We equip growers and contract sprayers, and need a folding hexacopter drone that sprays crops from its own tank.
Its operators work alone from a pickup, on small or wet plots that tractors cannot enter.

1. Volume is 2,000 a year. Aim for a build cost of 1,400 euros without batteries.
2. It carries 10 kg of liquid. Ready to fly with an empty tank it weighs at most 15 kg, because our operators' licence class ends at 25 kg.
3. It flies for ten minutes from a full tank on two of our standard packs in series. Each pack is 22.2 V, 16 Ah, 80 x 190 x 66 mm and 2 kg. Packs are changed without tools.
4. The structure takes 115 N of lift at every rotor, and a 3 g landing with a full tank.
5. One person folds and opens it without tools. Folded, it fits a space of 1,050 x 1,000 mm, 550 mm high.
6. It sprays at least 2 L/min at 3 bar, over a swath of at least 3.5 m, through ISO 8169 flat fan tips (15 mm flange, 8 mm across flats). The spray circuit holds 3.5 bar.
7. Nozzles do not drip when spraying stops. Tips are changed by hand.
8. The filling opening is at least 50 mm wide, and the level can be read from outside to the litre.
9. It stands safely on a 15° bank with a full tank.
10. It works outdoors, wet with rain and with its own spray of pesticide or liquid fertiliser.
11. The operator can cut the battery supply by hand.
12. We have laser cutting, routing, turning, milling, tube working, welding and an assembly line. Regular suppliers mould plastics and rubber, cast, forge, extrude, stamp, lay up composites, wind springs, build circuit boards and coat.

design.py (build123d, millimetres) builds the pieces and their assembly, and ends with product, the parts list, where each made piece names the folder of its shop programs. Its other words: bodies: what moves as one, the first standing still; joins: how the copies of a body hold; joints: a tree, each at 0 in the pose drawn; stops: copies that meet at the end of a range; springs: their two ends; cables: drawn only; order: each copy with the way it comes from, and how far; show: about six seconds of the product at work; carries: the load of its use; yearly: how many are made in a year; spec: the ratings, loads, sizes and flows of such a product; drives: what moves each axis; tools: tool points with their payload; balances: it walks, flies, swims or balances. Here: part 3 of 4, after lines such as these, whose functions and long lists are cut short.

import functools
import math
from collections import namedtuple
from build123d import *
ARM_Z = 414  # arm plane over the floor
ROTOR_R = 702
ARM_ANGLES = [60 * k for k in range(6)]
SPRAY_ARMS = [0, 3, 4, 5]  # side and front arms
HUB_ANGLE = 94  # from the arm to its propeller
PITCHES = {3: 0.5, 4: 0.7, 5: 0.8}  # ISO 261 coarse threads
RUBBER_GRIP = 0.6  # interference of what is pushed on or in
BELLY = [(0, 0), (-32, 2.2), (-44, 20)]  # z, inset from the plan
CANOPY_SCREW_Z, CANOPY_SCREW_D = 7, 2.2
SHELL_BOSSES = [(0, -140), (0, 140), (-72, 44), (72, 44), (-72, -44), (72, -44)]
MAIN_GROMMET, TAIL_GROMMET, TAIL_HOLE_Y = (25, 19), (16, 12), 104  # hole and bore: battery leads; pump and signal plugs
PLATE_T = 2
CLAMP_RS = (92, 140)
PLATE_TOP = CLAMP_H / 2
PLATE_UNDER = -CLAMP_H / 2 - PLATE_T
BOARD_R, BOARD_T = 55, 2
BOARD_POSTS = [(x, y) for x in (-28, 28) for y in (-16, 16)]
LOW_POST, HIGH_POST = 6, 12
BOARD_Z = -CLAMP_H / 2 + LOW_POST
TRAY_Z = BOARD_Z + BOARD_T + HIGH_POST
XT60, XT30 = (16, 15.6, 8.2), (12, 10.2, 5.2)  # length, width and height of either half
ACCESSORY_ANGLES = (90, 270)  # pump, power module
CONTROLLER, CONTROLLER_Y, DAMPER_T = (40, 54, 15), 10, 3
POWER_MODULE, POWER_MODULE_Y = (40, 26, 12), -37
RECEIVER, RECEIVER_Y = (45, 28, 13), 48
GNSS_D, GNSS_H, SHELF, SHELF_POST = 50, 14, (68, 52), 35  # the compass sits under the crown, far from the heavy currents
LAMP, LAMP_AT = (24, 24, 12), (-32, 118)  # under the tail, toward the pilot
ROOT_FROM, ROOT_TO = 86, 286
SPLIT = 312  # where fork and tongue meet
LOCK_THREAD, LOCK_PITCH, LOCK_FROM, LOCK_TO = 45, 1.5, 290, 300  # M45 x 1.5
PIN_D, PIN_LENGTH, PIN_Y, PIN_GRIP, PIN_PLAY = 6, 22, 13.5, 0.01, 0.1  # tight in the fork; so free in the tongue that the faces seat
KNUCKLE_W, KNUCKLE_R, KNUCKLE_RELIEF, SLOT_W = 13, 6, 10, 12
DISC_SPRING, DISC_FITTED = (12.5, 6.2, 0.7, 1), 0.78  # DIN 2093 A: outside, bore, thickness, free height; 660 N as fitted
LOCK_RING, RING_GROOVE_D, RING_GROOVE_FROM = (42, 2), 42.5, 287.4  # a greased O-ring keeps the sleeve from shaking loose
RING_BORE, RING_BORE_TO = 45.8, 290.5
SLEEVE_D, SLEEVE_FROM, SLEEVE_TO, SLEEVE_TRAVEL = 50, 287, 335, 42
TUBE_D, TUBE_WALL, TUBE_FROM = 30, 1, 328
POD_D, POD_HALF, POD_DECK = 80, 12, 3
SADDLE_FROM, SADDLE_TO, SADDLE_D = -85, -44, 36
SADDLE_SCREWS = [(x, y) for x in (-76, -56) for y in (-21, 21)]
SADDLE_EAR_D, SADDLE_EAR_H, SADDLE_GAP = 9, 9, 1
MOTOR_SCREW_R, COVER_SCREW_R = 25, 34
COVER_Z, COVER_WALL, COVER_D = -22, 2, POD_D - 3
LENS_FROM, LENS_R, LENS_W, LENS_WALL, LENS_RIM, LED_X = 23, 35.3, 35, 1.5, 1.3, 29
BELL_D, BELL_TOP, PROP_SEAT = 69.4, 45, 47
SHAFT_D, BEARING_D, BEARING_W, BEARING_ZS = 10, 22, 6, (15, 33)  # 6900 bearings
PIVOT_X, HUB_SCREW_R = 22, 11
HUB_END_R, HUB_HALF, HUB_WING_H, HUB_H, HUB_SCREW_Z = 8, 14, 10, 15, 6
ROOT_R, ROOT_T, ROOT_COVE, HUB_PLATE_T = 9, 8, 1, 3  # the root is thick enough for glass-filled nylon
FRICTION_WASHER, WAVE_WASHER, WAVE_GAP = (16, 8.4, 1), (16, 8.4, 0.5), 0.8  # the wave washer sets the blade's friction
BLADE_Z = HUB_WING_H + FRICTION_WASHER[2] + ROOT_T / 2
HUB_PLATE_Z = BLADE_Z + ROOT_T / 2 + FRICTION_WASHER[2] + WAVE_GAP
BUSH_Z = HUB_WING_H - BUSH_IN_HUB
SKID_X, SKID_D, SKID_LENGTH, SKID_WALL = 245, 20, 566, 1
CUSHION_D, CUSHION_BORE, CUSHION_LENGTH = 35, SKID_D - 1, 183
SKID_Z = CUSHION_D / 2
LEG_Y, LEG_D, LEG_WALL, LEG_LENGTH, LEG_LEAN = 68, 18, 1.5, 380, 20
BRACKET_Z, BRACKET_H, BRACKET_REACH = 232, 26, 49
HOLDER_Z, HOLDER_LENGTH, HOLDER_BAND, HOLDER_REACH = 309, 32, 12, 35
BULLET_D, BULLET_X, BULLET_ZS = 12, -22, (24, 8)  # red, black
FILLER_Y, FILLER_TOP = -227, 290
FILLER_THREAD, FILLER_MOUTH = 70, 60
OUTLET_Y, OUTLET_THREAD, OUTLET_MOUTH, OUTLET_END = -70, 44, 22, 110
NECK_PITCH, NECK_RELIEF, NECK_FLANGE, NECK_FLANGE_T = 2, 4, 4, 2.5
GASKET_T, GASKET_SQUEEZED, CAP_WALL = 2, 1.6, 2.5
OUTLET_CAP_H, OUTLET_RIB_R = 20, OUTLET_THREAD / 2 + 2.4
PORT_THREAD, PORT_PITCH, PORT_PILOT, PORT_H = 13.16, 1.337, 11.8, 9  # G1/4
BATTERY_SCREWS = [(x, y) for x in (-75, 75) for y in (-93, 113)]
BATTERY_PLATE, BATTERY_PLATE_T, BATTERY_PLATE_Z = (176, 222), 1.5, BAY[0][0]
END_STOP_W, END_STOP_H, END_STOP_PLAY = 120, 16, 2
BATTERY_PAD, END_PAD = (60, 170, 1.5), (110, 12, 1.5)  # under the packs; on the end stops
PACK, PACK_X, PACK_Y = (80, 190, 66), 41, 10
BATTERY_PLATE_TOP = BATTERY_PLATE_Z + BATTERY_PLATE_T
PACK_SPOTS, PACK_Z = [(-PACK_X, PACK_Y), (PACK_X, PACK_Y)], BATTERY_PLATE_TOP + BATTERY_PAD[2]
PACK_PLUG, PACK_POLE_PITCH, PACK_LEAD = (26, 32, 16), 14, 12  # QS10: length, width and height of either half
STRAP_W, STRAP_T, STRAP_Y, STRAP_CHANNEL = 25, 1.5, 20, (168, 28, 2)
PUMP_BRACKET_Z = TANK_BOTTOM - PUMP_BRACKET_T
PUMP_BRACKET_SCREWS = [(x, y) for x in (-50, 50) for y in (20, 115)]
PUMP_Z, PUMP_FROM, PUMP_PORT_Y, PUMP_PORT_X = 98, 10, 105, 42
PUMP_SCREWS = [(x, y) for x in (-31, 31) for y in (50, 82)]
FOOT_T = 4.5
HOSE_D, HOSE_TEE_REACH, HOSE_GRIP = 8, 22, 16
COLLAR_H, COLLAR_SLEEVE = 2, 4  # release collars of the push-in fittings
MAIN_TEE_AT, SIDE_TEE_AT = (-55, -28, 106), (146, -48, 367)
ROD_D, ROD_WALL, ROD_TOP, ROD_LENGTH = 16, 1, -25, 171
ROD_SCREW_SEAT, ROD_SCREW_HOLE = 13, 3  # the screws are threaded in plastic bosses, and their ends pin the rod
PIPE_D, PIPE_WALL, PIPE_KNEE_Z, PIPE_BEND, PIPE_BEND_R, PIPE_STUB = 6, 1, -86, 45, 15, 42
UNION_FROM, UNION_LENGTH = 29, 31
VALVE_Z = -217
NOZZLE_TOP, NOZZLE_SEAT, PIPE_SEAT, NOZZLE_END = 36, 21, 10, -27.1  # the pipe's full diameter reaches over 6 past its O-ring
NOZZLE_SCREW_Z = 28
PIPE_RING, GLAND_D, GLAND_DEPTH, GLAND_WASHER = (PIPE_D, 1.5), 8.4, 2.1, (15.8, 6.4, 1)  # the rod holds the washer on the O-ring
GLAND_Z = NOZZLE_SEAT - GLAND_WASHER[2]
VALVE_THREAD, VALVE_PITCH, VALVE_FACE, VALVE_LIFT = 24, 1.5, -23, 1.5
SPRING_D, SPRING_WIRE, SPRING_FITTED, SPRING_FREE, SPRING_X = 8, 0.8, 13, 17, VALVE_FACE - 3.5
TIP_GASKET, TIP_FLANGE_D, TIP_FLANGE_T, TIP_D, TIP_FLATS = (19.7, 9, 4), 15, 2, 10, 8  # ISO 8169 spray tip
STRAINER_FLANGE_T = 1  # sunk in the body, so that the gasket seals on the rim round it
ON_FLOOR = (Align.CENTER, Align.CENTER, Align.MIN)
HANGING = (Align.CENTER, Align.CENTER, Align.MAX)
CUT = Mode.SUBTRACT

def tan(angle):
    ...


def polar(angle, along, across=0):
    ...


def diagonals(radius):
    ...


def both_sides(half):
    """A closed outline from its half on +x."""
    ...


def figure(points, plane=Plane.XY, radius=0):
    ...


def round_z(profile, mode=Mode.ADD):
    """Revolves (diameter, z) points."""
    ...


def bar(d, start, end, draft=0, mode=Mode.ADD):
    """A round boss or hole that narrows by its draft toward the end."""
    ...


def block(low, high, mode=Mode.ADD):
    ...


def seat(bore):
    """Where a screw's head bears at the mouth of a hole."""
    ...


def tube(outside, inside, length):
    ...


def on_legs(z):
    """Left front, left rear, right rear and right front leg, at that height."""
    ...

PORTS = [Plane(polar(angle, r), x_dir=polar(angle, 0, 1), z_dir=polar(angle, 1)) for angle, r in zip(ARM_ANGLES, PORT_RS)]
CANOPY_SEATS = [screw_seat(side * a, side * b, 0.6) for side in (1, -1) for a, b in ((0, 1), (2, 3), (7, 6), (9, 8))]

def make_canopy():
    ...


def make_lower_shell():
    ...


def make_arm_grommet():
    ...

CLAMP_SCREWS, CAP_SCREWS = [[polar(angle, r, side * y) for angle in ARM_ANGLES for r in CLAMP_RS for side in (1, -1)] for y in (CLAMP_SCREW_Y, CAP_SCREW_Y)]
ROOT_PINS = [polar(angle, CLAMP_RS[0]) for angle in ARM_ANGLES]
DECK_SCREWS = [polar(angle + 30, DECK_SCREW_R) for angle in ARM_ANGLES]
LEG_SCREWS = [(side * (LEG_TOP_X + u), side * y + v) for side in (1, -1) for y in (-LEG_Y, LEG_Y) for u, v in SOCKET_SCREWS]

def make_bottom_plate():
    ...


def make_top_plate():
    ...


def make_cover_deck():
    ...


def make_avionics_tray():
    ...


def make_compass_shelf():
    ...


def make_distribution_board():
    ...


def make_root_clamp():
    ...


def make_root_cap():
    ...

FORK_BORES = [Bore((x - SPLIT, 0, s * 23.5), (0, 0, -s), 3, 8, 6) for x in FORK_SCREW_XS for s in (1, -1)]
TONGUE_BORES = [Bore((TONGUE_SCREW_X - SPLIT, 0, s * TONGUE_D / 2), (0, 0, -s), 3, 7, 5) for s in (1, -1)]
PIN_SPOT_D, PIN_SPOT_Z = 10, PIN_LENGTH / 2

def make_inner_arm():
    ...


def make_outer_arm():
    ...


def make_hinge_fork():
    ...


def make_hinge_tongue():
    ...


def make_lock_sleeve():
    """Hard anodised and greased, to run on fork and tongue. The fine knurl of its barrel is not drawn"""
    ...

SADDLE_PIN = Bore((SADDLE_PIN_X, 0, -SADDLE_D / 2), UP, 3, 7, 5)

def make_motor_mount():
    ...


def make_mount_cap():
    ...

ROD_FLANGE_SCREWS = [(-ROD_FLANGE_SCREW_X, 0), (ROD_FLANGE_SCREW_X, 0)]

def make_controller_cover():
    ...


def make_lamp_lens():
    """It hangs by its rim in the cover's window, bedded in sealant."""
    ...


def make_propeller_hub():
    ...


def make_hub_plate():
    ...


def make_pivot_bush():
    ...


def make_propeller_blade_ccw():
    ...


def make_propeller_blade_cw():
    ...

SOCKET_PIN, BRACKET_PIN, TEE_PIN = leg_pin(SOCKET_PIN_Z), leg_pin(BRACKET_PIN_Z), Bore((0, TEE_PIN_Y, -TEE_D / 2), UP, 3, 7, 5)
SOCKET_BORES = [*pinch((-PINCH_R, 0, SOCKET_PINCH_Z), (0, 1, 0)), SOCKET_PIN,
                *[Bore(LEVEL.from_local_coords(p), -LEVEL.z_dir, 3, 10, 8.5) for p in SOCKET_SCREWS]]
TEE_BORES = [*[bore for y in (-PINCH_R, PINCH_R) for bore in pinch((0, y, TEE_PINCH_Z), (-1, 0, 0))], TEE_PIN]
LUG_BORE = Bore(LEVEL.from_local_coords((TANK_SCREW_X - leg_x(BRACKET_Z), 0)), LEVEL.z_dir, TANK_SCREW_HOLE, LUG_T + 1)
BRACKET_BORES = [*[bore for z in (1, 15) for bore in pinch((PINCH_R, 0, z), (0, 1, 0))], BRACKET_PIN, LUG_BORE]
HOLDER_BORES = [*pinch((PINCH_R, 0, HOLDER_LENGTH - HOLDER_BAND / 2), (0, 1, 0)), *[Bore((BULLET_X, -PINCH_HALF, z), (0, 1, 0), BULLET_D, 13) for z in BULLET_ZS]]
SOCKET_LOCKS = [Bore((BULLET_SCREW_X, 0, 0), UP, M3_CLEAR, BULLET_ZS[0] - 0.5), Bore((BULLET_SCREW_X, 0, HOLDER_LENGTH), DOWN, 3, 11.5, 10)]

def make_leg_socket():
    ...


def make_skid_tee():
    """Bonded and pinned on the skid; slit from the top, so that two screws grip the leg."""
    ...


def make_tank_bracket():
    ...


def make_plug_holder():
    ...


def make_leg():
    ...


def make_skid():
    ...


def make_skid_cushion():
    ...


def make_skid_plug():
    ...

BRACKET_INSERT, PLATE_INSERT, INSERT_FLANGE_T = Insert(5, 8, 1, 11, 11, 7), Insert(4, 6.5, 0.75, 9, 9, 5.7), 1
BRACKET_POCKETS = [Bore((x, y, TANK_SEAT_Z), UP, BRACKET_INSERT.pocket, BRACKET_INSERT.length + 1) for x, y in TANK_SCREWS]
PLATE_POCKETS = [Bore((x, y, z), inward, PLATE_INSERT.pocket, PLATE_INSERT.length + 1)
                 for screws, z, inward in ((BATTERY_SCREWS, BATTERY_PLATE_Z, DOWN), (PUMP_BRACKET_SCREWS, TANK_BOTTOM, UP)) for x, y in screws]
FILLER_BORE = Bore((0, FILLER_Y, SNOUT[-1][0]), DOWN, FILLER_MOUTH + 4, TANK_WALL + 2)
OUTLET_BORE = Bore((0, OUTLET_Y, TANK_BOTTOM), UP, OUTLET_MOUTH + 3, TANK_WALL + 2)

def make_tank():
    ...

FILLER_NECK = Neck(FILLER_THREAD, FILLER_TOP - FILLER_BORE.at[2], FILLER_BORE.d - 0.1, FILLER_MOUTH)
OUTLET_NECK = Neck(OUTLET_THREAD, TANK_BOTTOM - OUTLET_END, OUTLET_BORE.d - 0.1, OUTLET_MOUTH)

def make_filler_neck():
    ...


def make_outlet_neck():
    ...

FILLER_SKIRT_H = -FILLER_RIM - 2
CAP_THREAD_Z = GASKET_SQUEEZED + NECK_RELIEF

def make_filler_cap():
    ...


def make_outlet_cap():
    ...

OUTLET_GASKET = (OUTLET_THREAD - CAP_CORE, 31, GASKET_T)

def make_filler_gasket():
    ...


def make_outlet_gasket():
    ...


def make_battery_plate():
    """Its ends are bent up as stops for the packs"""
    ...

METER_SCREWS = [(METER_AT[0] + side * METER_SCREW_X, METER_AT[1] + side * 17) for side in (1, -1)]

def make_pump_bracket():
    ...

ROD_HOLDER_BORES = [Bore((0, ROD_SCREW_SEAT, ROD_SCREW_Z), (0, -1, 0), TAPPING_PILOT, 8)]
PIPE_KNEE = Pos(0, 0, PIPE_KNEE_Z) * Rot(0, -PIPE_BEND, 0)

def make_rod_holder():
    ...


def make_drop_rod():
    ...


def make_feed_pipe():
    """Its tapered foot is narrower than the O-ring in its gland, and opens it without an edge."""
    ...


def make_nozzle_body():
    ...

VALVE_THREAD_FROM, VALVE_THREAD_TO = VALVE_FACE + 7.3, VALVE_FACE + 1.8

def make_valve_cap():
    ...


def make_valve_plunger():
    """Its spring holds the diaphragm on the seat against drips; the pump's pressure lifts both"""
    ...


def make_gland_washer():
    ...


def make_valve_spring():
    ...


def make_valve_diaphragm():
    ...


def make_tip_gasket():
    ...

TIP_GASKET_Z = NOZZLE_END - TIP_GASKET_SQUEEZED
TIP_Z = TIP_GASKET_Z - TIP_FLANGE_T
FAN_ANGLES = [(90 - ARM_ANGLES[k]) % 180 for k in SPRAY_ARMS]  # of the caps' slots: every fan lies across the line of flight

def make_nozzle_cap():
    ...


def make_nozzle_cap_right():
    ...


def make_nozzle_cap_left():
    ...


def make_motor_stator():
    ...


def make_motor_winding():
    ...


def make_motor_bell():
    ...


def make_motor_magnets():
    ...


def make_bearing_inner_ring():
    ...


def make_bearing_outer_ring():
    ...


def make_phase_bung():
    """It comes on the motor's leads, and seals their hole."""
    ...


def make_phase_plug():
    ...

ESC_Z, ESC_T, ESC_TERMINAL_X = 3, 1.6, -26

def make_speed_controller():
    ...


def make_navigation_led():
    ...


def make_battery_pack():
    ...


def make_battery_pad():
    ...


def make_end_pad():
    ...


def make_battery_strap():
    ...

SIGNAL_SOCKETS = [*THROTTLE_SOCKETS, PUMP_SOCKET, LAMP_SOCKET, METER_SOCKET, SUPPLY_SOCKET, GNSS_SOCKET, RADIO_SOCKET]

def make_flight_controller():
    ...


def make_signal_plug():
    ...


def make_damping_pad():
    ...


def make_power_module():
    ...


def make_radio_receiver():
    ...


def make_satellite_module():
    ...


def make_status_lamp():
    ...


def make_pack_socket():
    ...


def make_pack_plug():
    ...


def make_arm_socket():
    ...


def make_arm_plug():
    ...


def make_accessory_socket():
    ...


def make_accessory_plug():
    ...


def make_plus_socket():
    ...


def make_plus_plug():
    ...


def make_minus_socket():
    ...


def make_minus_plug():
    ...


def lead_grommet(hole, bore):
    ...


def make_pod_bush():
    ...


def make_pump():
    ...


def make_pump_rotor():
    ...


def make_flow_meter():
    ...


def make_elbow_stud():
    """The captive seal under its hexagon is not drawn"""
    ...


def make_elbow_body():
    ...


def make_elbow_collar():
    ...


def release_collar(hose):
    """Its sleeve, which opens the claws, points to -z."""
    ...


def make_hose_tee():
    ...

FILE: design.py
UNION_HOSE_STOP = UNION_LENGTH + COLLAR_H - HOSE_GRIP

def make_reducing_union():
    pipe_end, far = PIPE_STUB - UNION_FROM, UNION_LENGTH - COLLAR_SLEEVE
    with BuildPart() as part:
        round_z([(PIPE_D + 2, 0), (12.5, 0), (12.5, 11), (10.5, 13), (10.5, 17), (14.5, 19), (14.5, UNION_LENGTH), (HOSE_D + 2, UNION_LENGTH),
                 (HOSE_D + 2, far), (HOSE_D + 0.2, far), (HOSE_D + 0.2, UNION_HOSE_STOP), (4, UNION_HOSE_STOP), (4, pipe_end), (PIPE_D, pipe_end),
                 (PIPE_D, COLLAR_SLEEVE), (PIPE_D + 2, COLLAR_SLEEVE)])
    return part.part


def strainer(flange, flange_t, d, height, collar=0):
    with BuildPart() as part:
        round_z([(d - 2, 0), (flange, 0), (flange, flange_t), (d, flange_t), (d, height), (0, height), (0, height - 1), (d - 2, height - 1)])
        with Locations((0, 0, flange_t + 2)), PolarLocations(d / 2, 6):
            Box(4, d / 5, height - flange_t - 4, align=ON_FLOOR, mode=CUT)
        if collar:
            round_z([(d - 2, 0), (d, 0), (d, 0.4 - collar), (d - 0.8, -collar), (d - 2, -collar)])
    return part.part


def make_outlet_strainer():
    return strainer(OUTLET_GASKET[1] - 0.5, GASKET_SQUEEZED, OUTLET_MOUTH - 1, 55)


def make_tip_strainer():
    """Its collar sticks in the gasket, so that it comes off with the cap."""
    return strainer(TIP_FLANGE_D, STRAINER_FLANGE_T, TIP_GASKET[1] + RUBBER_GRIP, 15, collar=1.2)


def make_spray_tip():
    with BuildPart() as part:
        round_z([(5, TIP_FLANGE_T), (TIP_FLANGE_D, TIP_FLANGE_T), (TIP_FLANGE_D, 0), (TIP_D, 0), (TIP_D, -6), (7, -8), (1.2, -8), (1.2, -5.5), (5, -3)])
        with GridLocations(TIP_FLATS + 4, 0, 2, 1):
            Box(4, TIP_D, 8, align=HANGING, mode=CUT)
        extrude(figure([(0, -6), (-1, -8.5), (1, -8.5)], Plane.XZ), 6, both=True, mode=CUT)  # the vee that spreads the fan
    return part.part


def make_breather():
    with BuildPart() as part:
        round_z([(1.5, -3), (5.6, -3), (7.4, 0), (6.4, 0), (6.4, CAP_WALL), (12, CAP_WALL), (11, CAP_WALL + 1.5), (1.5, CAP_WALL + 1.5)])
    return part.part


# ---- Bought: fasteners
def hexagon(across_flats, z, height, mode=Mode.ADD):
    extrude(figure([polar(60 * k + 30, across_flats / 2, across_flats / 2 * tan(30)) for k in range(6)], Plane.XY.offset(z)), height, mode=mode)


def shank(d, length):
    return [(0, -length), (0.76 * d, -length), (d, 0.12 * d - length), (d, 0)]


def cap_screw(d, length):
    head, key = {3: (5.5, 2.5), 5: (8.5, 4)}[d]
    with BuildPart() as part:
        round_z([*shank(d, length), (head, 0), (head, 0.9 * d), (0.9 * head, d), (0, d)])
        hexagon(key, 0.45 * d, d, CUT)
    return part.part


def button_screw(d, length):
    head, high, key = 1.9 * d, 0.55 * d, {3: 2, 4: 2.5, 5: 3}[d]
    with BuildPart() as part:
        round_z([*shank(d, length), (head, 0), (head, 0.15 * high), (0.9 * head, 0.4 * high), (0.7 * head, 0.75 * high), (0.45 * head, high), (0, high)])
        hexagon(key, 0.4 * high, high, CUT)
    return part.part


def tapping_screw(d, length):
    head, high = 1.9 * d, 0.83 * d
    with BuildPart() as part:
        round_z([(0, -length), (0.2 * d, -length), (d, 0.8 * d - length), (d, 0), (head, 0), (head, 0.58 * high), (0.66 * head, high), (0, high)])
        with Locations((0, 0, 0.45 * high)):
            Box(d, 0.2 * d, high, align=ON_FLOOR, mode=CUT)
            Box(0.2 * d, d, high, align=ON_FLOOR, mode=CUT)
    return part.part


def set_screw(length):
    with BuildPart() as part:
        round_z([*shank(3, length), (0, 0)])
        hexagon(1.5, -1.6, 2, CUT)
    return part.part


LARGE_WASHER_HOLE = 4.3  # hole
LARGE_WASHER_D = 12  # outer diameter
LARGE_WASHER_T = 1  # thickness
TANK_WASHER = (10, 5.3, 1)  # ISO 7089 M5


def make_large_washer():
    with BuildPart() as washer:
        Cylinder(LARGE_WASHER_D / 2, LARGE_WASHER_T, align=(Align.CENTER, Align.CENTER, Align.MIN))
        fillet(washer.edges().filter_by(GeomType.CIRCLE).sort_by(Axis.Z)[-1], 0.2 * LARGE_WASHER_T)  # the punch rolls one edge over
        Hole(LARGE_WASHER_HOLE / 2)
    return washer.part


def make_lock_nut():
    with BuildPart() as part:
        hexagon(5.5, 0, 2.4)
        bar(5.2, (0, 0, 2.4), (0, 0, 4), draft=14)
        Hole(3 / 2)
    return part.part


def make_press_nut():
    with BuildPart() as part:
        round_z([(3, -0.9), (4.2, -0.9), (4.2, 0), (6.3, 0), (6.3, 1.5), (3, 1.5)])
    return part.part


def standoff(height):
    with BuildPart() as part:
        hexagon(5.5, 0, height)
        bar(3, (0, 0, 0), (0, 0, -6))
        bar(3, (0, 0, height), (0, 0, max(height - 7, 1)), mode=CUT)
    return part.part


def make_hinge_pin():
    with BuildPart() as part:
        Cylinder(PIN_D / 2, PIN_LENGTH, align=ON_FLOOR)
        chamfer(part.edges().filter_by(GeomType.CIRCLE), 0.4)
    return part.part


def make_disc_spring():
    """Drawn unloaded, hanging from its outer edge."""
    outside, bore, t, free = DISC_SPRING
    with BuildPart() as part:
        round_z([(outside, 0), (outside, -t), (bore, -free), (bore, t - free)])
    return part.part


def o_ring(bore, cord):
    with BuildPart() as part:
        Torus((bore + cord) / 2, cord / 2)
    return part.part


TIE_W, TIE_T, TIE_Z, TIE_REACH = 3.6, 1.2, 285, (LEG_D + HOSE_D) / 2


def make_cable_tie():
    """Drawn closed round a leg and, at +y, a hose or a bundle of leads."""
    lean = math.degrees(math.asin((LEG_D - HOSE_D) / 2 / TIE_REACH))
    with BuildPart() as part:
        with BuildSketch():
            for grow, mode in ((TIE_T, Mode.ADD), (0, CUT)):
                x, y = polar(lean, HOSE_D / 2 + grow)
                Polygon(*both_sides([polar(lean, LEG_D / 2 + grow), (x, y + TIE_REACH)]), align=None, mode=mode)
                Circle(LEG_D / 2 + grow, mode=mode)
                with Locations((0, TIE_REACH)):
                    Circle(HOSE_D / 2 + grow, mode=mode)
        extrude(amount=TIE_W / 2, both=True)
        block((-LEG_D / 2 - 5, -3.2, -3.1), (-LEG_D / 2 - 0.3, 3.2, 3.1))  # ratchet head
    return part.part


def insert(d, outside, _, length, flange, pocket):
    with BuildPart() as part:
        round_z([(d, 0), (flange, 0), (flange, -INSERT_FLANGE_T), (outside, -INSERT_FLANGE_T), (outside, 1 - length), (pocket - 0.2, -length), (d, -length)])
    return part.part


# ---- Places
FLIP = Rot(180, 0, 0)
TO_X, TO_Y = Rot(0, 90, 0), Rot(-90, 0, 0)  # turn z onto +x, +y
FROM_X, FROM_Y = Rot(0, -90, 0), Rot(90, 0, 0)  # turn z onto -x, -y
BODY = Pos(0, 0, ARM_Z)
ARMS = [BODY * Rot(0, 0, angle) for angle in ARM_ANGLES]
HINGES = [arm * Pos(SPLIT, 0, 0) for arm in ARMS]
PODS = [arm * Pos(ROTOR_R, 0, 0) for arm in ARMS]
BELLS = [pod * Rot(0, 0, HUB_ANGLE) for pod in PODS]
HUBS = [bell * Pos(0, 0, PROP_SEAT) for bell in BELLS]
PIVOTS = [hub * Rot(0, 0, turn) * Pos(PIVOT_X, 0, BLADE_Z) for hub in HUBS for turn in (0, 180)]
RODS = [PODS[k] for k in SPRAY_ARMS]
NOZZLES = [rod * Pos(0, 0, VALVE_Z) for rod in RODS]
TIPS = [nozzle * Pos(0, 0, TIP_Z) * Rot(0, 0, angle) for nozzle, angle in zip(NOZZLES, FAN_ANGLES)]
UNIONS = [rod * PIPE_KNEE * Pos(0, 0, UNION_FROM) for rod in RODS]
SKID_ENDS = [Pos(x, 0, SKID_Z) * way * Pos(0, 0, SKID_LENGTH / 2) for x in (SKID_X, -SKID_X) for way in (TO_Y, FROM_Y)]
ARM_SOCKETS = [arm * Pos(BOARD_R, 0, BOARD_Z + BOARD_T + XT60[2]) * FLIP for arm in ARMS]  # the chamfered side is minus
ACCESSORY_SOCKETS = [BODY * Rot(0, 0, angle) * Pos(BOARD_R, 0, BOARD_Z + BOARD_T) for angle in ACCESSORY_ANGLES]
ON_TRAY, ON_DECK = BODY * Pos(0, 0, TRAY_Z + PLATE_T), BODY * Pos(0, 0, PLATE_TOP + 2 * PLATE_T)
ON_DAMPER, ON_SHELF = ON_TRAY * Pos(0, CONTROLLER_Y, DAMPER_T), ON_DECK * Pos(0, 0, SHELF_POST + PLATE_T)
FILLER = Pos(0, FILLER_Y, FILLER_TOP + GASKET_SQUEEZED)
OUTLET = Pos(0, OUTLET_Y, OUTLET_END - GASKET_SQUEEZED)
ELBOW = OUTLET * Pos(0, 0, -PORT_H) * FLIP
HOSE_TEES = [Pos(MAIN_TEE_AT), *[Plane((side * SIDE_TEE_AT[0], *SIDE_TEE_AT[1:]), x_dir=(0, 1, 0), z_dir=(-1, 0, 0)).location for side in (1, -1)]]
TEE_PORTS = [way * Pos(0, 0, HOSE_TEE_REACH) for way in (TO_X, FROM_X, TO_Y)]
LEG_SOCKETS, BRACKETS, TEES = on_legs(ARM_Z + PLATE_UNDER), on_legs(BRACKET_Z), on_legs(SKID_Z)
PLUG_HOLDER = on_legs(HOLDER_Z)[2]
BULLETS = [PLUG_HOLDER * Pos(BULLET_X, 0, z) * TO_Y for z in BULLET_ZS]
END_STOPS = [Pos(0, PACK_Y, BATTERY_PLATE_Z + END_STOP_H - END_PAD[1] / 2) * way * Pos(0, 0, -PACK[1] / 2 - END_STOP_PLAY) for way in (TO_Y, FROM_Y)]
PACK_REAR, PACK_PLUG_Z = PACK_Y + PACK[1] / 2, PACK_Z + 46
PACK_PLUGS = [Pos(x, PACK_REAR + PACK_LEAD + PACK_PLUG[0], PACK_PLUG_Z) * Rot(0, 0, -90) for x in (-PACK_X, PACK_X)]
GROMMET_WALLS = [BODY * Pos(0, 0, z) for z in (PLATE_UNDER, BELLY[-1][0])]
SUNK = Pos(0, 0, -0.3)  # a cross screw under its hole's mouth
TIES = [on_legs(TIE_Z)[k] * Rot(0, 0, turn) for k, turn in ((0, 0), (3, 180), (1, 0))]  # the two rising hoses, and the pump's leads


def spots(points, z, turn=Rot()):
    return [Pos(x, y, z) * turn for x, y in points]


def each(places, piece, within=(Location(),)):
    return [place * inner * piece for place in places for inner in within]


if __name__ == "__main__":
    m3x8, m3x12, m3x16, button = cap_screw(3, 8), cap_screw(3, 12), cap_screw(3, 16), button_screw(3, 8)
    tapping, cross_screw, short_cross_screw, lock_nut = tapping_screw(2.9, 9.5), set_screw(5), set_screw(4), make_lock_nut()
    assembly = Compound(children=[
        BODY * Pos(0, 0, PLATE_UNDER) * make_bottom_plate(),  # Bottom plate-1
        BODY * Pos(0, 0, PLATE_TOP) * make_top_plate(),  # Top plate-1
        ON_DECK * Pos(0, 0, -PLATE_T) * make_cover_deck(),  # Cover deck-1
        BODY * make_canopy(),  # Canopy-1
        BODY * make_lower_shell(),  # Lower shell-1
        *each(ARMS, make_root_clamp(), [Plane.YZ.offset(r).location for r in CLAMP_RS]),  # Root clamp
        *each(ARMS, make_root_cap(), [Plane.YZ.offset(r).location * Rot(0, 0, 180) for r in CLAMP_RS]),  # Root cap
        *each([BODY], make_arm_grommet(), [port.location for port in PORTS]),  # Arm grommet
        *each([BODY], m3x8, spots(CLAMP_SCREWS, PLATE_UNDER, FLIP)),  # Bottom plate screw
        *each([BODY], m3x8, spots(ROOT_PINS, PLATE_UNDER, FLIP)),  # Arm locating screw
        *each([BODY], m3x8, spots(CAP_SCREWS, PLATE_TOP + PLATE_T)),  # Top plate screw
        *each([BODY], cap_screw(3, 30), spots(CLAMP_SCREWS, PLATE_TOP)),  # Root pinch screw
        *each([BODY], make_press_nut(), spots(DECK_SCREWS, PLATE_TOP, FLIP)),  # Press nut
        *each([ON_DECK], button, spots(DECK_SCREWS, 0)),  # Deck screw
        *each([BODY], tapping, spots(SHELL_BOSSES, PLATE_UNDER + PLATE_T)),  # Shell screw
        *each([BODY], tapping_screw(CANOPY_SCREW_D, 8), [wall.location for wall in CANOPY_SEATS]),  # Canopy screw
        *each(GROMMET_WALLS, lead_grommet(*MAIN_GROMMET)),  # Main grommet
        *each(GROMMET_WALLS, lead_grommet(*TAIL_GROMMET), [Pos(0, TAIL_HOLE_Y)]),  # Tail grommet

        BODY * Pos(0, 0, BOARD_Z) * make_distribution_board(),  # Distribution board-1
        *each([BODY], standoff(LOW_POST), spots(BOARD_POSTS, BOARD_Z - LOW_POST)),  # Board standoff
        *each([BODY], lock_nut, spots(BOARD_POSTS, PLATE_UNDER, FLIP)),  # Standoff nut
        *each([BODY], standoff(HIGH_POST), spots(BOARD_POSTS, TRAY_Z - HIGH_POST)),  # Tray standoff
        *each(ARM_SOCKETS, make_arm_socket()),  # Arm socket
        *each(ARM_SOCKETS, make_arm_plug()),  # Arm plug
        *each(ACCESSORY_SOCKETS, make_accessory_socket()),  # Accessory socket
        *each(ACCESSORY_SOCKETS, make_accessory_plug()),  # Accessory plug
        BODY * Pos(0, 0, TRAY_Z) * make_avionics_tray(),  # Avionics tray-1
        *each([ON_TRAY], button, spots(BOARD_POSTS, 0)),  # Tray screw
        ON_TRAY * Pos(0, CONTROLLER_Y, 0) * make_damping_pad(),  # Damping pad-1
        ON_DAMPER * make_flight_controller(),  # Flight controller-1
        *each([ON_DAMPER], make_signal_plug(), SIGNAL_SOCKETS),  # Signal plug
        ON_TRAY * Pos(0, POWER_MODULE_Y, 0) * make_power_module(),  # Power module-1
        ON_DECK * Pos(0, RECEIVER_Y, 0) * make_radio_receiver(),  # Radio receiver-1
        *each([ON_DECK], standoff(SHELF_POST), spots(BOARD_POSTS, 0)),  # Shelf standoff
        *each([ON_DECK], lock_nut, spots(BOARD_POSTS, -PLATE_T, FLIP)),  # Shelf nut
        ON_SHELF * Pos(0, 0, -PLATE_T) * make_compass_shelf(),  # Compass shelf-1
        *each([ON_SHELF], button, spots(BOARD_POSTS, 0)),  # Shelf screw
        ON_SHELF * make_satellite_module(),  # Satellite module-1
        BODY * Pos(*LAMP_AT, BELLY[-1][0]) * FLIP * make_status_lamp(),  # Status lamp-1

        *each(ARMS, make_inner_arm(), [Pos(ROOT_FROM, 0, 0)]),  # Inner arm
        *each(HINGES, make_hinge_fork()),  # Hinge fork
        *each(HINGES, cross_screw, [seat(bore) * Pos(0, 0, -1) for bore in FORK_BORES]),  # Fork cross screw
        *each(ARMS, o_ring(*LOCK_RING), [Pos((RING_GROOVE_FROM + LOCK_FROM) / 2, 0, 0) * TO_X]),  # Sleeve O-ring
        *each(HINGES, make_hinge_pin(), [Pos(0, PIN_Y, PIN_SPOT_Z - PIN_LENGTH)]),  # Hinge pin
        *each(HINGES, make_disc_spring(), [Pos(0, PIN_Y, SLOT_W / 2)]),  # Disc spring
        *each(HINGES, make_hinge_tongue()),  # Hinge tongue
        *each(HINGES, short_cross_screw, [seat(bore) * SUNK for bore in TONGUE_BORES]),  # Tongue cross screw
        *each(HINGES, make_lock_sleeve()),  # Lock sleeve
        *each(ARMS, make_outer_arm(), [Pos(TUBE_FROM, 0, 0)]),  # Outer arm

        *each(PODS, make_motor_mount()),  # Motor mount
        *each(PODS, make_mount_cap()),  # Mount cap
        *each(PODS, make_pod_bush(), [Pos(SADDLE_TO, 0, 0)]),  # Pod bush
        *each(PODS, m3x16, spots(SADDLE_SCREWS, SADDLE_GAP + SADDLE_EAR_H)),  # Mount cap screw
        *each(PODS, short_cross_screw, [seat(SADDLE_PIN) * SUNK]),  # Mount cross screw
        *each(PODS, make_speed_controller()),  # Speed controller
        *each(PODS, make_navigation_led(), [Pos(LED_X, 0, ESC_Z)]),  # Navigation LED
        *each(PODS, make_phase_plug()),  # Phase plug
        *each(PODS, make_phase_bung()),  # Phase bung
        *each(PODS, make_controller_cover()),  # Controller cover
        *each(PODS, make_lamp_lens()),  # Lamp lens
        *each(PODS, button, spots(diagonals(COVER_SCREW_R), -POD_HALF - COVER_WALL, FLIP)),  # Cover screw
        *each(PODS, m3x8, spots(diagonals(MOTOR_SCREW_R), POD_HALF - POD_DECK, FLIP)),  # Motor screw
        *each(PODS, make_motor_stator()),  # Motor stator
        *each(PODS, make_motor_winding()),  # Motor winding
        *each(PODS, make_bearing_outer_ring(), [Pos(0, 0, z) for z in BEARING_ZS]),  # Bearing outer ring
        *each(PODS, make_bearing_inner_ring(), [Pos(0, 0, z) for z in BEARING_ZS]),  # Bearing inner ring
        *each(BELLS, make_motor_bell()),  # Motor bell
        *each(BELLS, make_motor_magnets()),  # Motor magnets

        *each(HUBS, make_propeller_hub()),  # Propeller hub
        *each(HUBS, m3x12, spots(diagonals(HUB_SCREW_R), HUB_SCREW_Z)),  # Hub screw
        *each(HUBS, make_hub_plate(), [Pos(0, 0, HUB_PLATE_Z)]),  # Hub plate
        *each([p for k, p in enumerate(PIVOTS) if k % 4 < 2], make_propeller_blade_ccw()),  # Propeller blade CCW
        *each([p for k, p in enumerate(PIVOTS) if k % 4 >= 2], make_propeller_blade_cw()),  # Propeller blade CW
        *each(PIVOTS, make_pivot_bush(), [Pos(0, 0, BUSH_Z - BLADE_Z)]),  # Pivot bush
        *each(PIVOTS, tube(*FRICTION_WASHER), [Pos(0, 0, -ROOT_T / 2 - FRICTION_WASHER[2]), Pos(0, 0, ROOT_T / 2)]),  # Friction washer
        *each(PIVOTS, tube(*WAVE_WASHER), [Pos(0, 0, ROOT_T / 2 + FRICTION_WASHER[2])]),  # Wave washer
        *each(PIVOTS, button_screw(5, 25), [Pos(0, 0, HUB_PLATE_Z + HUB_PLATE_T - BLADE_Z)]),  # Pivot screw, thread lock

        *each(LEG_SOCKETS, make_leg_socket()),  # Leg socket
        *each([BODY], m3x8, spots(LEG_SCREWS, PLATE_UNDER + PLATE_T)),  # Leg socket screw
        *each(LEG_SOCKETS, m3x12, [seat(SOCKET_BORES[0])]),  # Leg pinch screw
        *each(LEG_SOCKETS, cross_screw, [seat(SOCKET_PIN) * SUNK]),  # Leg cross screw
        *each(TEES, make_leg(), [Pos(0, 0, SKID_D / 2)]),  # Leg
        *each(TEES, make_skid_tee()),  # Skid tee
        *each(TEES, m3x12, [seat(bore) for bore in TEE_BORES[:4:2]]),  # Tee screw
        *each(TEES, short_cross_screw, [seat(TEE_PIN) * SUNK]),  # Tee cross screw
        *each(TEES[::2], make_skid(), [Pos(0, LEG_Y - SKID_LENGTH / 2, 0) * TO_Y]),  # Skid
        *each(SKID_ENDS, make_skid_cushion(), [Pos(0, 0, -CUSHION_LENGTH)]),  # Skid cushion
        *each(SKID_ENDS, make_skid_plug()),  # Skid plug
        *each(BRACKETS, make_tank_bracket()),  # Tank bracket
        *each(BRACKETS, m3x12, [seat(bore) for bore in BRACKET_BORES[:4:2]]),  # Bracket pinch screw
        *each(BRACKETS, cross_screw, [seat(BRACKET_PIN) * SUNK]),  # Bracket cross screw
        *each(BRACKETS, tube(*TANK_WASHER), [seat(LUG_BORE)]),  # Tank washer
        *each(BRACKETS, cap_screw(5, 16), [seat(LUG_BORE) * Pos(0, 0, TANK_WASHER[2])]),  # Tank screw
        PLUG_HOLDER * make_plug_holder(),  # Plug holder-1
        PLUG_HOLDER * seat(HOLDER_BORES[0]) * m3x12,  # Holder pinch screw-1
        BULLETS[0] * make_plus_socket(),  # Plus socket-1
        BULLETS[1] * make_minus_socket(),  # Minus socket-1
        PLUG_HOLDER * seat(SOCKET_LOCKS[0]) * cap_screw(3, 30),  # Socket pinch screw-1
        BULLETS[0] * make_plus_plug(),  # Plus plug-1
        BULLETS[1] * make_minus_plug(),  # Minus plug-1
        *each(PACK_PLUGS, make_pack_socket()),  # Pack socket
        *each(PACK_PLUGS, make_pack_plug()),  # Pack plug

        Location() * make_tank(),  # Tank-1
        seat(FILLER_BORE) * make_filler_neck(),  # Filler neck-1
        seat(OUTLET_BORE) * make_outlet_neck(),  # Outlet neck-1
        *each([seat(pocket) for pocket in BRACKET_POCKETS], insert(*BRACKET_INSERT)),  # Bracket insert
        *each([seat(pocket) for pocket in PLATE_POCKETS], insert(*PLATE_INSERT)),  # Plate insert
        FILLER * make_filler_cap(),  # Filler cap-1
        FILLER * Pos(0, 0, -GASKET_T) * make_filler_gasket(),  # Filler gasket-1
        FILLER * make_breather(),  # Breather-1
        OUTLET * make_outlet_cap(),  # Outlet cap-1
        OUTLET * make_outlet_gasket(),  # Outlet gasket-1
        OUTLET * make_outlet_strainer(),  # Outlet strainer-1
        ELBOW * make_elbow_stud(),  # Elbow stud-1
        ELBOW * make_elbow_body(),  # Elbow body-1
        ELBOW * make_elbow_collar(),  # Elbow collar-1
        Pos(0, 0, BATTERY_PLATE_Z) * make_battery_plate(),  # Battery plate-1
        *each(spots(BATTERY_SCREWS, BATTERY_PLATE_TOP) + spots(PUMP_BRACKET_SCREWS, PUMP_BRACKET_Z, FLIP), make_large_washer()),  # Large washer
        *each(spots(BATTERY_SCREWS, BATTERY_PLATE_TOP + LARGE_WASHER_T), button_screw(4, 10)),  # Battery plate screw
        *each(spots(PACK_SPOTS, BATTERY_PLATE_TOP), make_battery_pad()),  # Battery pad
        *each(END_STOPS, make_end_pad()),  # End pad
        *each(spots(PACK_SPOTS, PACK_Z), make_battery_pack()),  # Battery pack
        Pos(0, STRAP_Y, BATTERY_PLATE_Z) * make_battery_strap(),  # Battery strap-1
        Pos(0, 0, PUMP_BRACKET_Z) * make_pump_bracket(),  # Pump bracket-1
        *each(spots(PUMP_BRACKET_SCREWS, PUMP_BRACKET_Z - LARGE_WASHER_T, FLIP), button_screw(4, 12)),  # Pump bracket screw
        Pos(0, 0, PUMP_Z) * make_pump(),  # Pump-1
        Pos(0, 0, PUMP_Z) * make_pump_rotor(),  # Pump rotor-1
        Location() * make_flow_meter(),  # Flow meter-1
        *each(spots(PUMP_SCREWS + METER_SCREWS, PUMP_BRACKET_Z - FOOT_T, FLIP), m3x8),  # Foot screw
        *each(HOSE_TEES, make_hose_tee()),  # Hose tee
        *each(HOSE_TEES, release_collar(HOSE_D), [port * Pos(0, 0, -COLLAR_H) for port in TEE_PORTS]),  # Hose tee collar
        *each(TIES, make_cable_tie()),  # Cable tie

        *each(RODS, make_rod_holder()),  # Rod holder
        *each(RODS, tapping, spots(ROD_FLANGE_SCREWS, ROD_TOP, FLIP)),  # Rod holder screw
        *each(RODS, make_drop_rod()),  # Drop rod
        *each(RODS, tapping, [seat(ROD_HOLDER_BORES[0])]),  # Rod screw
        *each(RODS, make_feed_pipe()),  # Feed pipe
        *each(UNIONS, make_reducing_union()),  # Reducing union
        *each(UNIONS, release_collar(PIPE_D), [FLIP]),  # Union pipe collar
        *each(UNIONS, release_collar(HOSE_D), [Pos(0, 0, UNION_LENGTH)]),  # Union hose collar
        *each(NOZZLES, make_nozzle_body()),  # Nozzle body
        *each(NOZZLES, tapping, [Pos(-ROD_SCREW_SEAT, 0, NOZZLE_SCREW_Z) * FROM_X]),  # Nozzle screw
        *each(NOZZLES, o_ring(*PIPE_RING), [Pos(0, 0, GLAND_Z - GLAND_DEPTH + PIPE_RING[1] / 2)]),  # Pipe O-ring
        *each(NOZZLES, make_gland_washer(), [Pos(0, 0, GLAND_Z)]),  # Gland washer
        *each(NOZZLES, make_valve_diaphragm(), [Pos(VALVE_FACE, 0, 0) * FROM_X]),  # Valve diaphragm
        *each(NOZZLES, make_valve_plunger()),  # Valve plunger
        *each(NOZZLES, make_valve_spring(), [Pos(SPRING_X, 0, 0) * FROM_X]),  # Valve spring
        *each(NOZZLES, make_valve_cap()),  # Valve cap

        *each(NOZZLES, make_tip_strainer(), [Pos(0, 0, NOZZLE_END)]),  # Tip strainer
        *each(NOZZLES, make_tip_gasket(), [Pos(0, 0, TIP_GASKET_Z)]),  # Tip gasket
        *each(TIPS, make_spray_tip()),  # Spray tip
        *each(NOZZLES[:2], make_nozzle_cap()),  # Nozzle cap
        NOZZLES[2] * make_nozzle_cap_right(),  # Nozzle cap right-1
        NOZZLES[3] * make_nozzle_cap_left(),  # Nozzle cap left-1
    ])


# ---- Pieces
# The carbon has an outer ply of glass cloth, which parts it from the aluminium fittings.
LAMINATE, ALLOY, CARBON, PROFILE, DIE_CAST = "phenolic laminate", "aluminium 6061-T6", "carbon fibre", "aluminium 6063-T6", "aluminium A380"
BLACK, BLACK_COAT, BLUE, COLLAR_BLUE = "#232326 plastic", "#2b2b2e paint", "#1459d2 paint", "#2a2fb0 plastic"
ANODISED, GREY_ANODISED, MILKY, GREEN = "#2a2a2d anodised", "#3c3c3f anodised", "#dcdcd6 plastic", "#5fd316 plastic"
MOTOR = "brushless outrunner motor 6215, 180 KV, 44.4 V, 2000 W, sensorless, on two 6900 ball bearings, windings sealed in resin"
ESC = "potted field-oriented speed controller (ESC), 12S, 80 A, with a red or green navigation LED"
PUMP = "brushless diaphragm pump with motor and driver, 44.4 V, 60 W, 5 L/min, 3.5 bar"
ELBOW_UNIT = "push-in elbow G1/4, 12 mm tube, swivelling, 10 bar"
TEE_UNIT, UNION_UNIT = "push-in tee for 8 mm hose, 10 bar", "push-in reducing union, 8 mm hose to 6 mm pipe, 10 bar"


def made(name, material, finish, **more):
    return {name: {"folder": name.lower().replace(" ", "_"), "material": material, "finish": finish, **more}}


def unit(name, what, material, finish, grams, **more):
    return {name: {"bought": what, "material": material, "finish": finish, "grams": grams, **more}}


def standard(what, *names, finish="stainless steel"):
    return {name: {"bought": what, "finish": finish} for name in names}


def thread(male, d, pitch, start, end):
    return {"male": male, "d": d, "pitch": pitch, "from": list(start), "to": list(end)}


def m3_holes(points, start, end):
    return [thread(False, 3, PITCHES[3], (x, y, start), (x, y, end)) for x, y in points]


def neck_thread(neck):
    return thread(True, neck.thread, NECK_PITCH, (0, 0, neck.height - 1.5), (0, 0, NECK_FLANGE_T + NECK_RELIEF))


def insert_threads(size):
    return [thread(False, size.d, PITCHES[size.d], (0, 0, 0), (0, 0, -size.length)),
            thread(True, size.outside, -size.pitch, (0, 0, -INSERT_FLANGE_T), (0, 0, -size.length))]


def standoff_threads(height):
    return [thread(True, 3, PITCHES[3], (0, 0, 0), (0, 0, -6)), *m3_holes([(0, 0)], height, max(height - 7, 1))]


PIECES = {
    **made("Canopy", "PC-ABS", BLUE),
    **made("Lower shell", "PC-ABS", BLUE),
    **made("Bottom plate", CARBON, BLACK),
    **made("Top plate", CARBON, BLACK),
    **made("Cover deck", LAMINATE, BLACK),
    **made("Compass shelf", LAMINATE, BLACK),
    **made("Avionics tray", LAMINATE, BLACK),
    **made("Battery plate", "aluminium 5052-H32", ANODISED),
    **made("Root clamp", ALLOY, ANODISED),
    **made("Root cap", ALLOY, ANODISED),
    **made("Arm grommet", "rubber EPDM", "black rubber"),
    **made("Distribution board", "FR4", "green"),  # coated against wet once its leads are soldered
    **made("Inner arm", CARBON, BLACK),
    **made("Hinge fork", ALLOY, GREY_ANODISED,
           threads=[thread(True, LOCK_THREAD, LOCK_PITCH, (LOCK_FROM - SPLIT, 0, 0), (LOCK_TO - SPLIT, 0, 0))]),
    **made("Hinge tongue", ALLOY, GREY_ANODISED),
    **made("Lock sleeve", ALLOY, GREY_ANODISED,
           threads=[thread(False, LOCK_THREAD, LOCK_PITCH, (RING_BORE_TO - SPLIT, 0, 0), (LOCK_TO - SPLIT, 0, 0))]),
    **made("Outer arm", CARBON, BLACK),
    **made("Motor mount", DIE_CAST, BLACK_COAT),
    **made("Mount cap", DIE_CAST, BLACK_COAT),
    **made("Controller cover", "PA6-GF30", BLACK),
    **made("Lamp lens", "PC", "clear"),
    **made("Propeller hub", ALLOY, ANODISED),
    **made("Hub plate", ALLOY, GREY_ANODISED),
    **made("Pivot bush", "stainless steel 303", "stainless steel"),
    **made("Propeller blade CCW", "PA6-GF30", BLACK),
    **made("Propeller blade CW", "PA6-GF30", BLACK),
    **made("Leg socket", ALLOY, ANODISED),
    **made("Leg", CARBON, BLACK),
    **made("Skid tee", DIE_CAST, BLACK_COAT),
    **made("Skid", CARBON, BLACK),
    **made("Skid cushion", "foam", "black rubber"),
    **made("Skid plug", "rubber EPDM", "black rubber"),
    **made("Tank bracket", PROFILE, ANODISED),
    **made("Plug holder", PROFILE, ANODISED),
    **made("Tank", "HDPE", MILKY),
    **made("Filler neck", "HDPE", MILKY, threads=[neck_thread(FILLER_NECK)]),
    **made("Outlet neck", "HDPE", MILKY, threads=[neck_thread(OUTLET_NECK)]),
    **made("Filler cap", "PP", BLACK, threads=[thread(False, FILLER_THREAD, NECK_PITCH, (0, 0, -FILLER_SKIRT_H), (0, 0, -CAP_THREAD_Z))]),
    **made("Filler gasket", "rubber EPDM", "black rubber"),
    **made("Outlet cap", "PP", "white plastic", threads=[thread(False, OUTLET_THREAD, NECK_PITCH, (0, 0, OUTLET_CAP_H), (0, 0, CAP_THREAD_Z)),
                                                         thread(False, PORT_THREAD, PORT_PITCH, (0, 0, -PORT_H), (0, 0, 0))]),
    **made("Outlet gasket", "rubber EPDM", "black rubber"),
    **made("Pump bracket", "aluminium 5052-H32", "aluminium"),
    **made("Rod holder", "PA6-GF30", BLACK),
    **made("Drop rod", PROFILE, ANODISED),
    **made("Feed pipe", "stainless steel 316", "blackened steel"),
    **made("Nozzle body", "acetal (POM)", BLACK, threads=[thread(True, VALVE_THREAD, VALVE_PITCH, (VALVE_FACE + 2.3, 0, 0), (VALVE_THREAD_FROM + 0.5, 0, 0))]),
    **made("Valve cap", "acetal (POM)", BLACK,
           threads=[thread(False, VALVE_THREAD, VALVE_PITCH, (VALVE_THREAD_FROM, 0, 0), (VALVE_THREAD_TO, 0, 0))]),
    **made("Gland washer", "PP", "white plastic"),
    **made("Valve plunger", "PP", "white plastic"),
    **made("Valve spring", "stainless steel 304", "stainless steel"),
    **made("Valve diaphragm", "rubber FKM", "black rubber"),
    **made("Tip gasket", "rubber EPDM", "black rubber"),
    **made("Nozzle cap", "PP", GREEN),
    **made("Nozzle cap right", "PP", GREEN),
    **made("Nozzle cap left", "PP", GREEN),

    **unit("Motor stator", MOTOR, "steel", "dark grey paint", 130, threads=m3_holes(diagonals(MOTOR_SCREW_R), POD_HALF, POD_HALF + 6)),
    **unit("Motor winding", MOTOR, "copper", "copper", 65),
    **unit("Motor bell", MOTOR, "aluminium", BLACK_COAT, 95, threads=m3_holes(diagonals(HUB_SCREW_R), PROP_SEAT, PROP_SEAT - 6.5)),
    **unit("Motor magnets", MOTOR, "steel", "nickel", 38),
    **unit("Bearing outer ring", MOTOR, "steel", "steel", 6),
    **unit("Bearing inner ring", MOTOR, "steel", "steel", 3),
    **unit("Speed controller", ESC, "FR4", "#1d5c38 plastic", 70),
    **unit("Navigation LED", ESC, "PC", "#20e080 plastic", 0.3),
    **unit("Phase plug", "MT60 plug, three poles, keyed, 60 A", "PA6", "yellow plastic", 4),
    **unit("Phase bung", "rubber sealing bung 17 x 4, for three 2.6 mm leads", "rubber EPDM", "black rubber", 1),
    **unit("Battery pack", "lithium polymer battery 6S, 22.2 V, 16 Ah, 25 C, with fuse, protection board and thermistor", "plastic", BLACK, 2000),
    **unit("Battery pad", "self-adhesive anti-slip rubber pad 60 x 170 x 1.5", "rubber EPDM", "black rubber", 17),
    **unit("End pad", "self-adhesive rubber strip 12 x 110 x 1.5", "rubber EPDM", "black rubber", 2.2),
    **unit("Battery strap", "hook-and-loop cinch strap 25 x 600", "fabric", "black fabric", 18),
    **unit("Flight controller", "agricultural flight controller with inertial sensors and barometer, 5 V, 3 W", "aluminium", "grey paint", 55),
    **unit("Damping pad", "double-sided damping foam tape, 3 mm", "foam", "grey foam", 1),
    **unit("Power module", "power module 12S to 5 V, 3 A, fused, with voltage sensing", "aluminium", BLACK_COAT, 35),
    **unit("Radio receiver", "2.4 GHz radio receiver with telemetry, 5 V", "ABS", BLACK, 17),
    **unit("Satellite module", "GNSS receiver and compass, 5 V", "ABS", "white plastic", 38),
    **unit("Status lamp", "status LED module, 5 V, 0.5 W", "PC", "clear", 10),
    **unit("Arm socket", "XT60 board socket, two poles, 60 A", "PA6", "yellow plastic", 4),
    **unit("Arm plug", "XT60 plug, two poles, 60 A", "PA6", "yellow plastic", 4),
    **unit("Accessory socket", "XT30 board socket, two poles, 30 A", "PA6", "yellow plastic", 1.5),
    **unit("Accessory plug", "XT30 plug, two poles, 30 A", "PA6", "yellow plastic", 1.5),
    **unit("Signal plug", "keyed signal plug, four poles, 3 A", "PA6", "white plastic", 0.3),
    **unit("Plus socket", "10 mm anti-spark bullet connector, pin half, red, 300 A", "PA6", "red plastic", 12),
    **unit("Minus socket", "8 mm bullet connector, bore half, black, 300 A", "PA6", BLACK, 12),
    **unit("Plus plug", "10 mm anti-spark bullet connector, bore half, red, 300 A", "PA6", "red plastic", 12),
    **unit("Minus plug", "8 mm bullet connector, pin half, black, 300 A", "PA6", BLACK, 14),
    **unit("Pack socket", "QS10 socket, two poles, keyed, 180 A, 380 A peak", "PA6", BLACK, 28),
    **unit("Pack plug", "QS10 plug, two poles, keyed, 180 A, 380 A peak", "PA6", BLACK, 28),
    **unit("Cable tie", "cable tie 3.6 x 140, nylon, 180 N", "pa66", BLACK, 0.71, flexible=True),
    **unit("Hinge pin", "hardened dowel pin ISO 8734 6 x 22, stainless", "stainless steel 420", "stainless steel", 4.8),
    **unit("Disc spring", "disc spring DIN 2093 A, 12.5 x 6.2 x 0.7, 660 N", "stainless spring steel 301", "stainless steel", 0.51, flexible=True),
    **unit("Main grommet", "rubber grommet 19 x 25 x 2", "rubber EPDM", "black rubber", 2),
    **unit("Tail grommet", "rubber grommet 12 x 16 x 2", "rubber EPDM", "black rubber", 1),
    **unit("Pod bush", "flanged rubber cable bush 18 x 21.5 x 8", "rubber EPDM", "black rubber", 1.3),
    **unit("Large washer", "large or penny washer ISO7093 M4, 12 x 1, stainless", "stainless steel 304", "stainless steel", 0.77),
    **unit("Friction washer", "plastic washer M8, 8.4 x 16 x 1, thin, nylon", "pa66", "white plastic", 0.166),
    **unit("Bracket insert", "flanged self-tapping threaded insert M5, 8 x 11", "brass", "brass", 2.9, threads=insert_threads(BRACKET_INSERT)),
    **unit("Plate insert", "flanged self-tapping threaded insert M4, 6.5 x 9", "brass", "brass", 1.6, threads=insert_threads(PLATE_INSERT)),
    **unit("Pump", PUMP, "PA6", BLACK, 290),
    **unit("Pump rotor", PUMP, "steel", "steel", 98),
    **unit("Flow meter", "turbine flow meter, 0.3 to 8 L/min, 5 V, push-in ports 12 mm", "acetal", "white plastic", 45),
    **unit("Elbow stud", ELBOW_UNIT, "brass", "nickel", 12.6, threads=[thread(True, PORT_THREAD, PORT_PITCH, (0, 0, 0), (0, 0, -7))]),
    **unit("Elbow body", ELBOW_UNIT, "pbt", BLACK, 13.2),
    **unit("Elbow collar", ELBOW_UNIT, "pom", COLLAR_BLUE, 0.8),
    **unit("Hose tee", TEE_UNIT, "pom", BLACK, 11),
    **unit("Hose tee collar", TEE_UNIT, "pom", COLLAR_BLUE, 0.4),
    **unit("Reducing union", UNION_UNIT, "pom", BLACK, 5),
    **unit("Union pipe collar", UNION_UNIT, "pom", COLLAR_BLUE, 0.3),
    **unit("Union hose collar", UNION_UNIT, "pom", COLLAR_BLUE, 0.4),
    **unit("Outlet strainer", "flanged suction strainer 21 x 55, 50 mesh", "stainless steel 316", "stainless steel", 8),
    **unit("Tip strainer", "self-retaining spray tip strainer, 100 mesh", "PP", "white plastic", 1),
    **unit("Spray tip", "flat fan spray tip 110-015, 0.6 L/min at 3 bar", "acetal", GREEN, 1),
    **unit("Breather", "push-in tank breather valve, 6 mm", "rubber EPDM", "black rubber", 0.5),
    **unit("Board standoff", "insulating male-female standoff M3 x 6 + 6, nylon", "PA6", BLACK, 0.2, threads=standoff_threads(LOW_POST)),
    **unit("Tray standoff", "insulating male-female standoff M3 x 12 + 6, nylon", "PA6", BLACK, 0.4, threads=standoff_threads(HIGH_POST)),
    **unit("Shelf standoff", "insulating male-female standoff M3 x 35 + 6, nylon", "PA6", BLACK, 1.1, threads=standoff_threads(SHELF_POST)),

    # Every screw that goes into metal is fitted with medium thread locker.
    **standard("ISO4762 M3x8", "Bottom plate screw", "Arm locating screw", "Top plate screw", "Motor screw", "Leg socket screw", "Foot screw"),
    **standard("ISO4762 M3x12", "Hub screw", "Leg pinch screw", "Tee screw", "Bracket pinch screw", "Holder pinch screw"),
    **standard("ISO4762 M3x16", "Mount cap screw"),
    **standard("ISO4762 M3x30", "Root pinch screw"),
    **standard("ISO4762 M3x30", "Socket pinch screw"),  # tightened to 0.5 N m
    **standard("ISO4762 M5x16", "Tank screw"),
    **standard("ISO7380 M3x8", "Deck screw", "Tray screw", "Shelf screw", "Cover screw"),
    **standard("ISO7380 M4x10", "Battery plate screw"),
    **standard("ISO7380 M4x12", "Pump bracket screw"),
    **standard("ISO7380 M5x25", "Pivot screw, thread lock", finish="black zinc steel"),  # class 10.9
    **standard("ISO4026 M3x4", "Tongue cross screw", "Mount cross screw", "Tee cross screw"),
    **standard("ISO4026 M3x5", "Fork cross screw", "Leg cross screw", "Bracket cross screw"),
    **standard("TAPPING 2.9x9.5", "Shell screw", "Rod holder screw", "Rod screw", "Nozzle screw", finish="black stainless steel"),
    **standard("TAPPING 2.2x8", "Canopy screw", finish="black stainless steel"),
    **standard("ORING 42x2", "Sleeve O-ring", finish="black rubber NBR"),
    **standard("ORING 6x1.5", "Pipe O-ring", finish="black rubber FKM"),
    **standard("ISO10511 M3", "Standoff nut", "Shelf nut"),
    **standard("CLINCH M3", "Press nut"),
    **standard("ISO7089 M5", "Tank washer"),
    **standard("DIN137 M8", "Wave washer"),
}


# ---- Bodies, joins and joints
def named(piece, count, k=0):
    """The k-th set of so many copies."""
    return [f"{piece}-{k * count + n + 1}" for n in range(count)]


def kth(k, *pieces):
    return [f"{piece}-{k + 1}" for piece in pieces]


def point(place, *local):
    return [round(v, 3) for v in (place * Pos(*local or (0, 0, 0))).position]


def way(place, *local):
    return [round(v, 6) for v in ((place * Pos(*local)).position - place.position).normalized()]


def blade_copy(n):
    return f"Propeller blade {'CCW' if n % 4 < 2 else 'CW'}-{n // 4 * 2 + n % 2 + 1}"


def motor_copies(k):
    return [*kth(k, "Motor stator", "Motor winding", "Motor bell", "Motor magnets"), *named("Bearing outer ring", 2, k), *named("Bearing inner ring", 2, k)]


SLEEVE_TURNS = math.ceil((LOCK_TO - RING_BORE_TO) / LOCK_PITCH)  # off the fork's thread; then the sleeve slides freely as far as the motor mount
SLEEVE_RUN = ROTOR_R + SADDLE_FROM + 0.2 - SLEEVE_TO
BLADE_STOWED = 82
NOZZLE_CAPS = [*named("Nozzle cap", 2), "Nozzle cap right-1", "Nozzle cap left-1"]
BODIES = {"frame": ["Bottom plate-1"], "pump rotor": ["Pump rotor-1"], "elbow": ["Elbow body-1", "Elbow collar-1"],
          "filler cap": ["Filler cap-1", "Filler gasket-1", "Breather-1"]}
JOINTS, STOPS, SPRINGS = [], [], []
JOINS = [
    # Carbon does not clinch, so the nuts are bonded in: glue
    *[[nut, "Top plate-1", "glue"] for nut in named("Press nut", 6)],
    *[[socket, "Distribution board-1", "solder"] for socket in named("Arm socket", 6) + named("Accessory socket", 2)],
    # Plugs hold by their sprung contacts: press
    *[[f"{pole} socket-1", f"{pole} plug-1", "press"] for pole in ("Plus", "Minus")],
    *[[*kth(k, *pair), "press"] for k in range(6) for pair in (("Arm plug", "Arm socket"), ("Phase plug", "Speed controller"))],
    *[[*kth(k, f"{kind} plug", f"{kind} socket"), "press"] for k in range(2) for kind in ("Accessory", "Pack")],
    *[[plug, "Flight controller-1", "press"] for plug in named("Signal plug", len(SIGNAL_SOCKETS))],
    # The modules sit on double-sided foam tape: glue
    ["Damping pad-1", "Avionics tray-1", "glue"], ["Flight controller-1", "Damping pad-1", "glue"], ["Power module-1", "Avionics tray-1", "glue"],
    ["Radio receiver-1", "Cover deck-1", "glue"], ["Satellite module-1", "Compass shelf-1", "glue"], ["Status lamp-1", "Lower shell-1", "glue"],
    *[[pad, "Battery plate-1", "glue"] for pad in named("Battery pad", 2) + named("End pad", 2)],
    *[[*kth(k, fitting, "Leg"), "clamp"] for k in range(4) for fitting in ("Leg socket", "Tank bracket", "Skid tee")],
    *[[f"{piece}-{k + 1}", f"Skid-{k // 2 + 1}", how] for k in range(4) for piece, how in (("Skid tee", "glue"), ("Skid cushion", "press"), ("Skid plug", "press"))],
    *[["Plug holder-1", held, "clamp"] for held in ("Leg-3", "Plus socket-1", "Minus socket-1")],
    *[[tie, f"Leg-{n}", "tie"] for tie, n in zip(named("Cable tie", 3), (1, 4, 2))],
    *[["Battery strap-1", held, "tie"] for held in ("Battery pack-1", "Battery pack-2", "Battery plate-1")],
    ["Filler neck-1", "Tank-1", "weld"], ["Outlet neck-1", "Tank-1", "weld"],
    ["Filler gasket-1", "Filler cap-1", "press"], ["Breather-1", "Filler cap-1", "snap"],
    *[[cap, f"{piece}-{k + 1}", how] for k, cap in enumerate(NOZZLE_CAPS) for piece, how in (("Nozzle body", "snap"), ("Tip gasket", "press"))],
    *[[*kth(k, "Tip strainer", "Tip gasket"), "press"] for k in range(4)],
    *[[*kth(k, "Reducing union", "Feed pipe"), "clamp"] for k in range(4)],  # by the claws of the push-in fitting
    # Release collars come clipped into their fittings: press
    *[[collar, f"Hose tee-{k + 1}", "press"] for k in range(3) for collar in named("Hose tee collar", 3, k)],
    *[[*kth(k, collar, "Reducing union"), "press"] for k in range(4) for collar in ("Union pipe collar", "Union hose collar")],
]


def unlocked(k):
    """An arm's sleeve run back and its blades laid along it."""
    return {f"sleeve {k + 1}.slide": SLEEVE_TRAVEL, f"blade {2 * k + 1}": BLADE_STOWED, f"blade {2 * k + 2}": -BLADE_STOWED}
